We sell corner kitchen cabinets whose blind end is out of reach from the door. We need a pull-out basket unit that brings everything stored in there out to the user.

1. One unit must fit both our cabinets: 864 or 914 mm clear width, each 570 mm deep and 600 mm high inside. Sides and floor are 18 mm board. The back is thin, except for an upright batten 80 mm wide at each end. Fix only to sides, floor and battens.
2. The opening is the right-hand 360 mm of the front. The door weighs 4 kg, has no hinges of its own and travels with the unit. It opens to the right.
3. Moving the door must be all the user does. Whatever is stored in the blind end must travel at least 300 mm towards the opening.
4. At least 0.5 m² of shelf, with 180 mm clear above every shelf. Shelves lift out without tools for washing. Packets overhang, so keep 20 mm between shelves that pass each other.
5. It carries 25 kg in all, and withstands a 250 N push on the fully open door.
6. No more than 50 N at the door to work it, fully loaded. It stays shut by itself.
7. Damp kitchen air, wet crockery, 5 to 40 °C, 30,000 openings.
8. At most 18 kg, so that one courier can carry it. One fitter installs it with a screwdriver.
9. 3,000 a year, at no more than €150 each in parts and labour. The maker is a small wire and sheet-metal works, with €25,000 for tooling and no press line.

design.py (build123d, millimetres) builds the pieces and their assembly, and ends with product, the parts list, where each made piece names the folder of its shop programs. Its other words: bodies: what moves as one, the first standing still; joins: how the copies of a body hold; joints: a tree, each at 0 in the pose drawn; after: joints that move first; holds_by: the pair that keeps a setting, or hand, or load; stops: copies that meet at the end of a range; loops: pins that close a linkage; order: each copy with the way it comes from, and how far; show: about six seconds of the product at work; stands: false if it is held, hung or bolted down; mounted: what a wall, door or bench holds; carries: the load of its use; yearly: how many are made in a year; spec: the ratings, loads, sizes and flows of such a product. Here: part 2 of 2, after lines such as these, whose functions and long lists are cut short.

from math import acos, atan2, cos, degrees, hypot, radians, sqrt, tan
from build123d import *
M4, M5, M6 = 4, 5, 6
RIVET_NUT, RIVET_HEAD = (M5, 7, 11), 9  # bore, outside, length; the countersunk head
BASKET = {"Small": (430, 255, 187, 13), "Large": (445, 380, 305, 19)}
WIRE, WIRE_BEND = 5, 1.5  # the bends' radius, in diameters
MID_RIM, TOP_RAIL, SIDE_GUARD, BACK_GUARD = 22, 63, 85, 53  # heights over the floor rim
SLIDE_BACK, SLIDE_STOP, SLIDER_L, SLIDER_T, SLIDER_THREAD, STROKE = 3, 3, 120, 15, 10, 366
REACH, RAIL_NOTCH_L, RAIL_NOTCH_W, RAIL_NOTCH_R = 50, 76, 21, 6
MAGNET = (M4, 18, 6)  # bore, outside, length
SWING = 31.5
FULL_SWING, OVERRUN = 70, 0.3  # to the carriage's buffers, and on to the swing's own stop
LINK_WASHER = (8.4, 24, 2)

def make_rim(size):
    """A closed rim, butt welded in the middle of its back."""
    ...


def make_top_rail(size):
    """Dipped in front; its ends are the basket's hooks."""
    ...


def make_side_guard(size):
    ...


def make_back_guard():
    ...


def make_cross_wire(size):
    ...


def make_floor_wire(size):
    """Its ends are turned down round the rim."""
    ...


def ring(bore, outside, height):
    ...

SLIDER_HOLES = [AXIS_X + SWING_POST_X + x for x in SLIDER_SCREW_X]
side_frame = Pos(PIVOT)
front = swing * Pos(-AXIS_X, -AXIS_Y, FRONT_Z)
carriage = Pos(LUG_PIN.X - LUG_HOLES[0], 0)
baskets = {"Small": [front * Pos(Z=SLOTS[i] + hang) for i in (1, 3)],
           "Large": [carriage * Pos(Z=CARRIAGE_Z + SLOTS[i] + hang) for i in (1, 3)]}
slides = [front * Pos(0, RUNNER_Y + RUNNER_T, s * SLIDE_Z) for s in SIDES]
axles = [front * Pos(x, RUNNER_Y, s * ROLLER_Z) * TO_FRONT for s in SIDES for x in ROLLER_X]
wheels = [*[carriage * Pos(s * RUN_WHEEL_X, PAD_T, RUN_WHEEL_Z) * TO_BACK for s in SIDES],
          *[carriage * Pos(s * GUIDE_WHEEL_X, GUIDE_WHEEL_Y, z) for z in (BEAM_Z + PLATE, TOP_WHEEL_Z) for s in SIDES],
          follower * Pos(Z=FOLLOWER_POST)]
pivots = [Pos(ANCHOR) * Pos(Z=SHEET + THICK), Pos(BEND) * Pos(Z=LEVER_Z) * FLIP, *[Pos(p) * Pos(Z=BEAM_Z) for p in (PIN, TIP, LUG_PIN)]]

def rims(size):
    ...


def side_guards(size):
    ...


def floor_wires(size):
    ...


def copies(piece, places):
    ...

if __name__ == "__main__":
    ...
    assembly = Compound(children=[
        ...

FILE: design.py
        *copies(ring(*LINK_WASHER), pivots),  # Link washer
        *copies(make_rim("Small"), rims("Small")),  # Small rim
        *copies(make_rim("Large"), rims("Large")),  # Large rim
        *copies(make_top_rail("Small"), [b * Pos(Z=TOP_RAIL) for b in baskets["Small"]]),  # Small top rail
        *copies(make_top_rail("Large"), [b * Pos(Z=TOP_RAIL) for b in baskets["Large"]]),  # Large top rail

        *copies(make_side_guard("Small"), side_guards("Small")),  # Small side guard
        *copies(make_side_guard("Large"), side_guards("Large")),  # Large side guard
        *copies(make_back_guard(), [b * Pos(Y=-1.5 * WIRE) for size in BASKET for b in baskets[size]]),  # Back guard
        *copies(make_cross_wire("Small"), [b * Pos(Y=-BASKET["Small"][1] / 2) for b in baskets["Small"]]),  # Small cross wire
        *copies(make_cross_wire("Large"), [b * Pos(Y=-BASKET["Large"][1] / 2) for b in baskets["Large"]]),  # Large cross wire
        *copies(make_floor_wire("Small"), floor_wires("Small")),  # Small floor wire
        *copies(make_floor_wire("Large"), floor_wires("Large")),  # Large floor wire
    ])


def of(name, first, last=None):
    return [f"{name}-{i}" for i in range(first, (last or first) + 1)]


def at(place):
    return list(place.position)


def way(place, *direction):
    return list((place * Pos(*direction)).position - place.position)


def put(names, direction, travel=40):
    return {"put": names, "from": direction, "travel": travel}


def made(material, finish, *names):
    return {name: {"folder": name.split(",")[0].lower().replace(" ", "_"), "material": material, "finish": finish} for name in names}


def basket(size, i):
    """A basket's copies, resistance welds and order of welding."""
    count, n = BASKET[size][3], i + 2 * (size == "Large")
    floor_rim, mid_rim, top, cross, back = f"{size} rim-{2 * i - 1}", f"{size} rim-{2 * i}", f"{size} top rail-{i}", f"{size} cross wire-{i}", f"Back guard-{n}"
    floor, guards = of(f"{size} floor wire", (i - 1) * count + 1, i * count), of(f"{size} side guard", 2 * i - 1, 2 * i)
    welds = [(cross, floor_rim), (back, floor_rim), (back, mid_rim)] + [(w, r) for w in floor for r in (floor_rim, cross)] + [(g, r) for g in guards for r in (floor_rim, mid_rim, top)]
    steps = [{"put": [floor_rim]}, *[put(names, ABOVE, 100) for names in ([cross], floor, guards + [back], [mid_rim], [top])]]
    return {"copies": [floor_rim, mid_rim, top, cross, back, *floor, *guards], "floor": floor, "welds": welds, "group": {"group": f"{size} basket {i}", "steps": steps}}


ABOVE, BELOW, AHEAD, BEHIND, FROM_LEFT, FROM_RIGHT = [0, 0, 1], [0, 0, -1], [0, -1, 0], [0, 1, 0], [-1, 0, 0], [1, 0, 0]
OUT, IN, FACE, REVERSE = way(front, 1, 0, 0), way(front, -1, 0, 0), way(front, 0, -1, 0), way(front, 0, 1, 0)
GREY, SLIDE = "#3e4247 paint", "linear guide 35 x 495 with recirculating-ball slider 120, 1000 N and 80 N m static, end cap with hold-in detent"
PIVOTS, SEAT_SCREW, BUSH_SCREW, SLIDER_SCREWS, BLOCK_SCREWS, MAGNET_SCREW = [f"{name} screw, thread lock" for name in ("Pivot", "Seat", "Bush", "Slider", "Block", "Magnet")]
FRONT_RAILS = ["Lower front rail-1", "Upper front rail-1"]
small, large = [basket("Small", i) for i in (1, 2)], [basket("Large", i) for i in (1, 2)]
# Frames are MIG welded in jigs, then powder coated.
MIG_WELDS = [("Carriage tube-1", "Upright-1"), ("Carriage tube-1", "Upright-2"), ("Carriage beam-1", "Upright-1"), ("Carriage beam-1", "Upright-2"),
             *[(name, "Carriage beam-1") for name in ("Link lug-1", *of("Pad", 1, 4))], ("Pad-5", "Carriage tube-1"), ("Pad-6", "Carriage tube-1"),
             ("Pad-7", "End plate-1"), ("Pad-8", "End plate-1"), ("Pad-9", "End plate-2"), ("Pad-10", "End plate-2"),
             ("Anchor plate-1", "Bottom guide-1"), ("Bush seat-1", "Bottom guide-1"),
             *[(post, guide) for post in of("Side post", 1, 2) for guide in ("Bottom guide-1", "Top guide-1")],
             ("Inner track-1", "Top guide-1"), ("Outer track-1", "Top guide-1"), ("Pivot rod-1", "Swing post-1"), ("Crank-1", "Swing post-1"), ("Crank-1", "Pivot rod-1"),
             ("Stop finger-1", "Swing post-1"), ("Corner lug-1", "Side post-2"), ("Corner lug-2", "Side post-2"),
             *[(name, "Runner plate-1") for name in (*of("Stop lug", 1, 4), "Follower bracket-1")], ("Follower post-1", "Follower bracket-1"),
             *[(rail, upright) for rail in FRONT_RAILS for upright in of("Upright", 3, 4)], *zip(of("Rail lip", 1, 2), FRONT_RAILS),
             ("Tube cap-1", "Upright-4"), ("Tube cap-2", "Upright-4"), ("Door arm-1", "Tube cap-1"), ("Door arm-2", "Tube cap-2")]

product = {
    "name": "Blind-corner pull-out with four wire baskets",
    "yearly": 3000,
    "pieces": {
        **made("steel DC01", GREY, "End plate", "Rear rail", "Top guide", "Bottom guide"),
        **made("mild steel S235", GREY, "Upright", "Carriage tube", "Carriage beam", "Link lug", "Pad", "Side post", "Bush seat", "Inner track", "Outer track",
               "Pivot rod", "Crank", "Stop finger", "Corner lug", "Stop lug", "Follower post", "Lower front rail", "Upper front rail", "Rail lip",
               "Tube cap", "Door arm", "Anchor plate", "Rocker", "Link"),
        **made("structural steel S355", GREY, "Lever", "Swing post", "Runner plate", "Follower bracket"),
        # Bright drawn wire, with a yield of 500 MPa or more
        **made("stainless steel 304", "polished stainless steel", "Back guard", *[f"{size} {name}" for size in BASKET for name in ("rim", "top rail", "side guard", "cross wire", "floor wire")]),
        **made("steel DC01", "zinc steel", "Door plate"),
        **made("cold-heading steel C10C", "zinc steel", PIVOTS),
        **made("aluminium 6061-T6", "aluminium", "Slider block"),
        **made("brass C360", "nickel", "Bush"),
        **made("acetal (POM)", "#2b2c2e plastic", "Wheel"),
        **made("acetal (POM)", "#77787a plastic", "Roller"),
        **{name: {"bought": size, "finish": "zinc steel"} for name, size in {
            SEAT_SCREW: "ISO10642 M5x12", BUSH_SCREW: "ISO7380 M5x8", SLIDER_SCREWS: "ISO10642 M5x16", BLOCK_SCREWS: "ISO10642 M5x20",
            "Left rail screw": "ISO7045 M5x10", "Right rail screw": "ISO7380 M5x10", "Rail washer": "ISO7089 M5", "Slide screw": "ISO10642 M4x12", "Slide nut": "ISO10511 M4",
            "Axle screw": "ISO7380 M6x35", "Axle nut": "ISO7040 M6", MAGNET_SCREW: "ISO7380 M4x14",
            "Door post": "STANDOFF M4x12", "Door screw": "ISO7045 M4x10", "End post": "STANDOFF M5x6", "End screw": "ISO7045 M5x16"}.items()},

        "Inner ring": {"bought": "BEARING 696"}, "Outer ring": {"bought": "BEARING 696"}, "Buffer": {"bought": "FOOT 10x5"},

        "Rivet nut": {"bought": "blind rivet nut M5 x 11, countersunk head", "material": "cold-heading steel C10C", "finish": "zinc steel",
                      "threads": [{"male": False, "d": M5, "pitch": 0.8, "from": [0, 0, 0], "to": [0, 0, RIVET_NUT[2]]}]},
        "Shim": {"bought": "steel spacer 6 x 9 x 1", "material": "mild steel S235", "finish": "zinc steel"},
        "Spacer": {"bought": "steel spacer 6 x 9 x 6", "material": "mild steel S235", "finish": "zinc steel"},
        "Link washer": {"bought": "nylon washer 8.4 x 24 x 2", "material": "PA6", "finish": "black plastic"},
        "Glide washer": {"bought": "NYLON M10", "finish": "#77787a plastic"},
        "Bumper": {"bought": "push-in rubber bumper 16 x 12, for a 4.5 hole in 4 mm plate", "material": "rubber NR", "finish": "black rubber"},
        "Cushion": {"bought": "rubber washer 4.5 x 16 x 6", "material": "rubber NR", "finish": "black rubber"},
        "Magnet": {"bought": "rubber-coated pot magnet 18 x 6, M4, 25 N", "material": "mild steel S235", "finish": "black plastic", "grams": 9,
                   "threads": [{"male": False, "d": M4, "pitch": 0.7, "from": [0, 0, 0], "to": [0, 0, MAGNET[2]]}]},
        "Slide rail": {"bought": SLIDE, "material": "steel DC01", "finish": "zinc steel", "grams": 460},
        "Slider": {"bought": SLIDE, "material": "steel DC01", "finish": "zinc steel", "grams": 150,
                   "threads": [{"male": False, "d": M5, "pitch": 0.8, "from": [x, SLIDER_T, 0], "to": [x, SLIDER_T - SLIDER_THREAD, 0]} for x in SLIDER_HOLES]},
        "Slide cap": {"bought": SLIDE, "material": "PA6", "finish": "black plastic"},
    },
    "bodies": {
        "frame": ["Bottom guide-1"],
        "swing": ["Swing post-1", "Pivot rod-1", "Crank-1", "Stop finger-1", *of("Rivet nut", 1, 8), *of("Slider block", 1, 2), *of(BLOCK_SCREWS, 1, 8), *of(SLIDER_SCREWS, 1, 4), *of("Slider", 1, 2)],
        "runner": ["Runner plate-1", *of("Slide rail", 1, 2), *of("Slide cap", 1, 2), "Follower bracket-1", "Follower post-1", *of(PIVOTS, 7), *of("Spacer", 1, 8), *of("Inner ring", 1, 8),
                   *of("Bumper", 1, 3), "Cushion-1", "Magnet-1", *of(MAGNET_SCREW, 1),
                   *[copy for name in ("Stop lug", "Slide screw", "Slide nut", "Glide washer", "Shim", "Axle screw", "Axle nut") for copy in of(name, 1, 4)]],
        "front": [*of("Upright", 3, 4), *FRONT_RAILS, *of("Rail lip", 1, 2), *of("Tube cap", 1, 2), *of("Door arm", 1, 2), *of("Door post", 1, 6), *of("Door plate", 1, 2),
                  *of("Door screw", 1, 6), *of("End post", 1, 2), *of("End screw", 1, 2), *small[0]["copies"], *small[1]["copies"]],
        "carriage": [*of("Upright", 1, 2), "Carriage tube-1", "Carriage beam-1", "Link lug-1", *of("Pad", 1, 6), *of(PIVOTS, 1, 6), *of(PIVOTS, 12), "Link washer-5", *large[0]["copies"], *large[1]["copies"]],
        "rocker": ["Rocker-1"],
        "lever": ["Lever-1", *of(PIVOTS, 9, 11), *of("Link washer", 2, 4)],
        "link": ["Link-1"],
        **{f"wheel {i}": of("Wheel", i) for i in range(1, 8)},
        **{f"roller {i}": [f"Roller-{i}", f"Outer ring-{i}", f"Outer ring-{i + 4}"] for i in range(1, 5)},
    },
    "joins": [
        # The baskets are resistance welded, with a TIG fillet where the side guards' rear legs cross the top rail.
        # Each rim is also butt welded to itself, which is not listed
        *[[a, b, "weld"] for a, b in MIG_WELDS + [pair for b in small + large for pair in b["welds"]]],
        # The baskets hang in the uprights' slots by their weight, and lift out.
        *[[f"{size} top rail-{i}", upright, "rests"] for size, first in (("Large", 1), ("Small", 3)) for i in (1, 2) for upright in of("Upright", first, first + 1)],
        *[[f"Outer ring-{i + j}", f"Roller-{i}", "press"] for i in range(1, 5) for j in (0, 4)],
        *[[f"Bumper-{i}", f"Stop lug-{i}", "snap"] for i in (1, 2, 3)],
        *[[f"Door post-{i + 1}", f"Door plate-{i // 3 + 1}", "press"] for i in range(6)],
        *[[f"End post-{i}", f"Door plate-{i}", "press"] for i in (1, 2)],
        # The rivet nuts are upset behind the tube's wall, and are drawn without the bulge
        *[[name, "Swing post-1", "crimp"] for name in of("Rivet nut", 1, 8)],
        *[[name, "End plate-1", "glue"] for name in of("Buffer", 1, 2)], *[[name, "Side post-2", "glue"] for name in of("Buffer", 3, 4)],
    ],
    # All travel is level. The door stays shut since the magnet holds the front frame to the runner, and the slides' detents the runner to the swing post.
    "joints": [
        {"name": "swing", "type": "hinge", "on": "frame", "moves": "swing", "at": at(side_frame), "axis": ABOVE, "range": [-SWING, FULL_SWING + OVERRUN - SWING]},
        {"name": "pull", "type": "slide", "on": "swing", "moves": "runner", "at": at(slides[0]), "axis": OUT, "range": [-STROKE, 0], "after": {"swing": -SWING}},
        {"name": "reach", "type": "slide", "on": "runner", "moves": "front", "at": at(front), "axis": OUT, "range": [0, REACH], "holds_by": ["Magnet-1", "Upright-4"]},
        {"name": "lever", "type": "hinge", "on": "swing", "moves": "lever", "at": at(pivots[2]), "axis": ABOVE},
        {"name": "rocker", "type": "hinge", "on": "frame", "moves": "rocker", "at": at(pivots[0]), "axis": ABOVE},
        {"name": "link", "type": "hinge", "on": "lever", "moves": "link", "at": at(pivots[3]), "axis": ABOVE},
        {"name": "carriage", "type": "slide", "on": "frame", "moves": "carriage", "at": at(carriage), "axis": FROM_RIGHT},
        *[{"name": f"wheel {i}", "type": "hinge", "on": "carriage" if i < 7 else "runner", "moves": f"wheel {i}", "at": at(w), "axis": way(w, 0, 0, 1)} for i, w in enumerate(wheels, 1)],
        *[{"name": f"roller {i}", "type": "hinge", "on": "runner", "moves": f"roller {i}", "at": at(a), "axis": FACE} for i, a in enumerate(axles, 1)],
    ],
    "loops": [{"between": ["lever", "rocker"], "at": at(pivots[1]), "axis": ABOVE}, {"between": ["link", "carriage"], "at": at(pivots[4]), "axis": ABOVE}],
    # The carriage's buffers cushion both ends of the swing; the stop finger takes what force is left.
    "stops": [
        {"joint": "swing", "at": -SWING, "between": ["Upright-1", "Buffer-1"]},
        {"joint": "swing", "at": FULL_SWING + OVERRUN - SWING, "between": ["Stop finger-1", "Bush seat-1"]},
        {"joint": "pull", "at": -STROKE, "between": ["Slide cap-1", "Slider-1"]},
        {"joint": "pull", "at": 0, "between": ["Slide rail-1", "Slider-1"]},
        {"joint": "reach", "at": 0, "between": ["Upright-4", "Magnet-1"]},
        {"joint": "reach", "at": REACH, "between": ["Upright-3", "Bumper-1"]},
    ],
    # Each frame is welded, tapped and coated before its screws, plastics and rubber go on.
    "order": [
        {"group": "carriage", "steps": [
            {"put": ["Carriage beam-1"]}, put(["Link lug-1", *of("Pad", 3, 4)], BELOW), put(of("Pad", 1, 2), BEHIND), put(of("Upright", 1, 2), BEHIND), put(["Carriage tube-1"], ABOVE),
            put(of("Pad", 5, 6), ABOVE), put(of("Wheel", 3, 6), ABOVE, 10), put(of(PIVOTS, 3, 6), ABOVE, 15), put(of("Wheel", 1, 2), BEHIND), put(of(PIVOTS, 1, 2), BEHIND)]},
        {"group": "left end", "steps": [{"put": ["End plate-1"]}, put(of("Pad", 7, 8), AHEAD)]},
        {"group": "right end", "steps": [{"put": ["End plate-2"]}, put(of("Pad", 9, 10), AHEAD)]},
        {"group": "swing post", "steps": [
            {"put": ["Swing post-1"]}, put(["Pivot rod-1"], REVERSE), put(["Crank-1"], BELOW), put(["Stop finger-1"], IN), put(of("Rivet nut", 1, 8), FACE),
            put(["Bush-1"], BELOW), put(["Bush-2"], ABOVE)]},
        {"group": "side frame", "steps": [
            {"put": ["Top guide-1"]}, put(["Inner track-1"], BELOW), put(["Outer track-1"], BELOW), put(of("Side post", 1, 2), BELOW), put(["Bottom guide-1"], BELOW),
            put(["Anchor plate-1", "Bush seat-1"], ABOVE), put(of("Corner lug", 1, 2), BEHIND), put(of("Buffer", 3, 4), FROM_LEFT),
            {"put": ["@swing post"], "path": [[0, -27, 0], [0, 0, 8], [0, -80, 0]]}, put(of(SEAT_SCREW, 1), BELOW), put(of(BUSH_SCREW, 1), ABOVE)]},
        {"group": "linkage", "steps": [
            {"put": ["Lever-1"]}, put(["Link washer-2"], BELOW), put(["Rocker-1"], BELOW), put(of(PIVOTS, 9), BELOW),
            put(["Link washer-4"], ABOVE), put(["Link-1"], ABOVE), put(of(PIVOTS, 11), ABOVE)]},
        {"group": "front frame", "steps": [
            {"put": ["Upright-4"]}, put(FRONT_RAILS, IN), put(["Upright-3"], IN), put(of("Rail lip", 1, 2), REVERSE), put(["Tube cap-1"], BELOW), put(["Tube cap-2"], ABOVE),
            put(["Door arm-1"], BELOW), put(["Door arm-2"], ABOVE)]},
        *[{"group": f"door plate {i}", "steps": [{"put": of("Door plate", i)}, put(of("End post", i), FACE, 10), put(of("Door post", 3 * i - 2, 3 * i), OUT, 25)]} for i in (1, 2)],
        *[{"group": f"roller {i}", "steps": [
            {"put": of("Roller", i)}, put([f"Inner ring-{i}", f"Outer ring-{i}"], REVERSE), put(of("Spacer", i + 4), FACE), put([f"Inner ring-{i + 4}", f"Outer ring-{i + 4}"], FACE),
            put(of("Shim", i), FACE), put(of("Axle screw", i), FACE), put(of("Spacer", i), REVERSE)]} for i in range(1, 5)],
        *[{"group": f"slide {i}", "steps": [
            {"put": [f"Slide rail-{i}", f"Slider-{i}", f"Slide cap-{i}"]}, put(of("Slider block", i), REVERSE), put(of(SLIDER_SCREWS, 2 * i - 1, 2 * i), REVERSE)]} for i in (1, 2)],
        {"group": "runner", "steps": [
            {"put": ["Runner plate-1"]}, put(of("Stop lug", 1, 4), FACE), put(["Follower bracket-1"], REVERSE), put(["Follower post-1"], ABOVE), put(["Wheel-7"], ABOVE), put(of(PIVOTS, 7), ABOVE),
            put(of("Bumper", 1, 2), IN), put(["Bumper-3", "Cushion-1"], OUT), put(of(MAGNET_SCREW, 1), IN), put(["Magnet-1"], OUT),
            put(of("Glide washer", 1, 4), FACE), put(["@front frame"], FACE, 60), put([f"@roller {i}" for i in range(1, 5)], FACE, 50), put(of("Axle nut", 1, 4), REVERSE)]},
        *[b["group"] for b in small + large],
        {"put": ["Rear rail-1"]}, put(["@carriage"], FROM_LEFT, 700), put(["Rear rail-2"], ABOVE), put(["@left end", "@right end"], BEHIND, 50),
        put(of("Rail washer", 1, 2), AHEAD), put(of("Left rail screw", 1, 2), AHEAD), put(of("Buffer", 1, 2), FROM_RIGHT),
        put(["@side frame"], AHEAD, 100), {"put": of("Right rail screw", 1, 2), "path": [[0, -80, 0], [-100, 0, 0]]},
        put(["Link washer-1", "Link washer-5"], ABOVE, 10), put(["@linkage"], AHEAD, 60), put(["Link washer-3"], FROM_LEFT),
        put([*of(PIVOTS, 8), *of(PIVOTS, 10), *of(PIVOTS, 12)], ABOVE),
        put(["@slide 1", "@slide 2"], FACE), put(of(BLOCK_SCREWS, 1, 8), FACE),
        {"put": ["@runner"], "path": [way(front, 0, -4, 0), [0, 0, -14], way(front, 0, -150, 0)]}, put(of("Slide screw", 1, 4), REVERSE), put(of("Slide nut", 1, 4), FACE),
        put(["@door plate 1", "@door plate 2"], OUT), put(of("Door screw", 1, 6), IN), put(of("End screw", 1, 2), FACE),
        *[{"put": [f"@Large basket {i}"], "path": [[0, 0, 14], [0, -60, 0]]} for i in (1, 2)],
        *[{"put": [f"@Small basket {i}"], "path": [[0, 0, 14], way(front, 0, -60, 0)]} for i in (1, 2)],
    ],
    "show": [{"move": {"swing": -SWING}, "seconds": 1}, {"move": {"pull": -STROKE}, "seconds": 1.2}, {"move": {"pull": 0, "reach": REACH}, "seconds": 1.4},
             {"move": {"swing": FULL_SWING - SWING}, "seconds": 1.8}, {"move": {"swing": 0, "reach": 0}, "seconds": 1}],
    # 25 kg in the baskets, and a door of 4 kg
    "carries": [*[{"on": b["floor"], "newtons": newtons} for group, newtons in ((small, 49), (large, 74)) for b in group], {"on": of("Door plate", 1, 2), "newtons": 40}],
    "spec": {"grams": 18000, "work": [{"drive": "swing", "by": "hand", "out": "carriage", "travel": 350, "newtons": 35}]},
    # The wood screws into cabinet and door are left out
    "stands": False,
    "mounted": ["End plate-1", "End plate-2", "Top guide-1", "Bottom guide-1"],
}
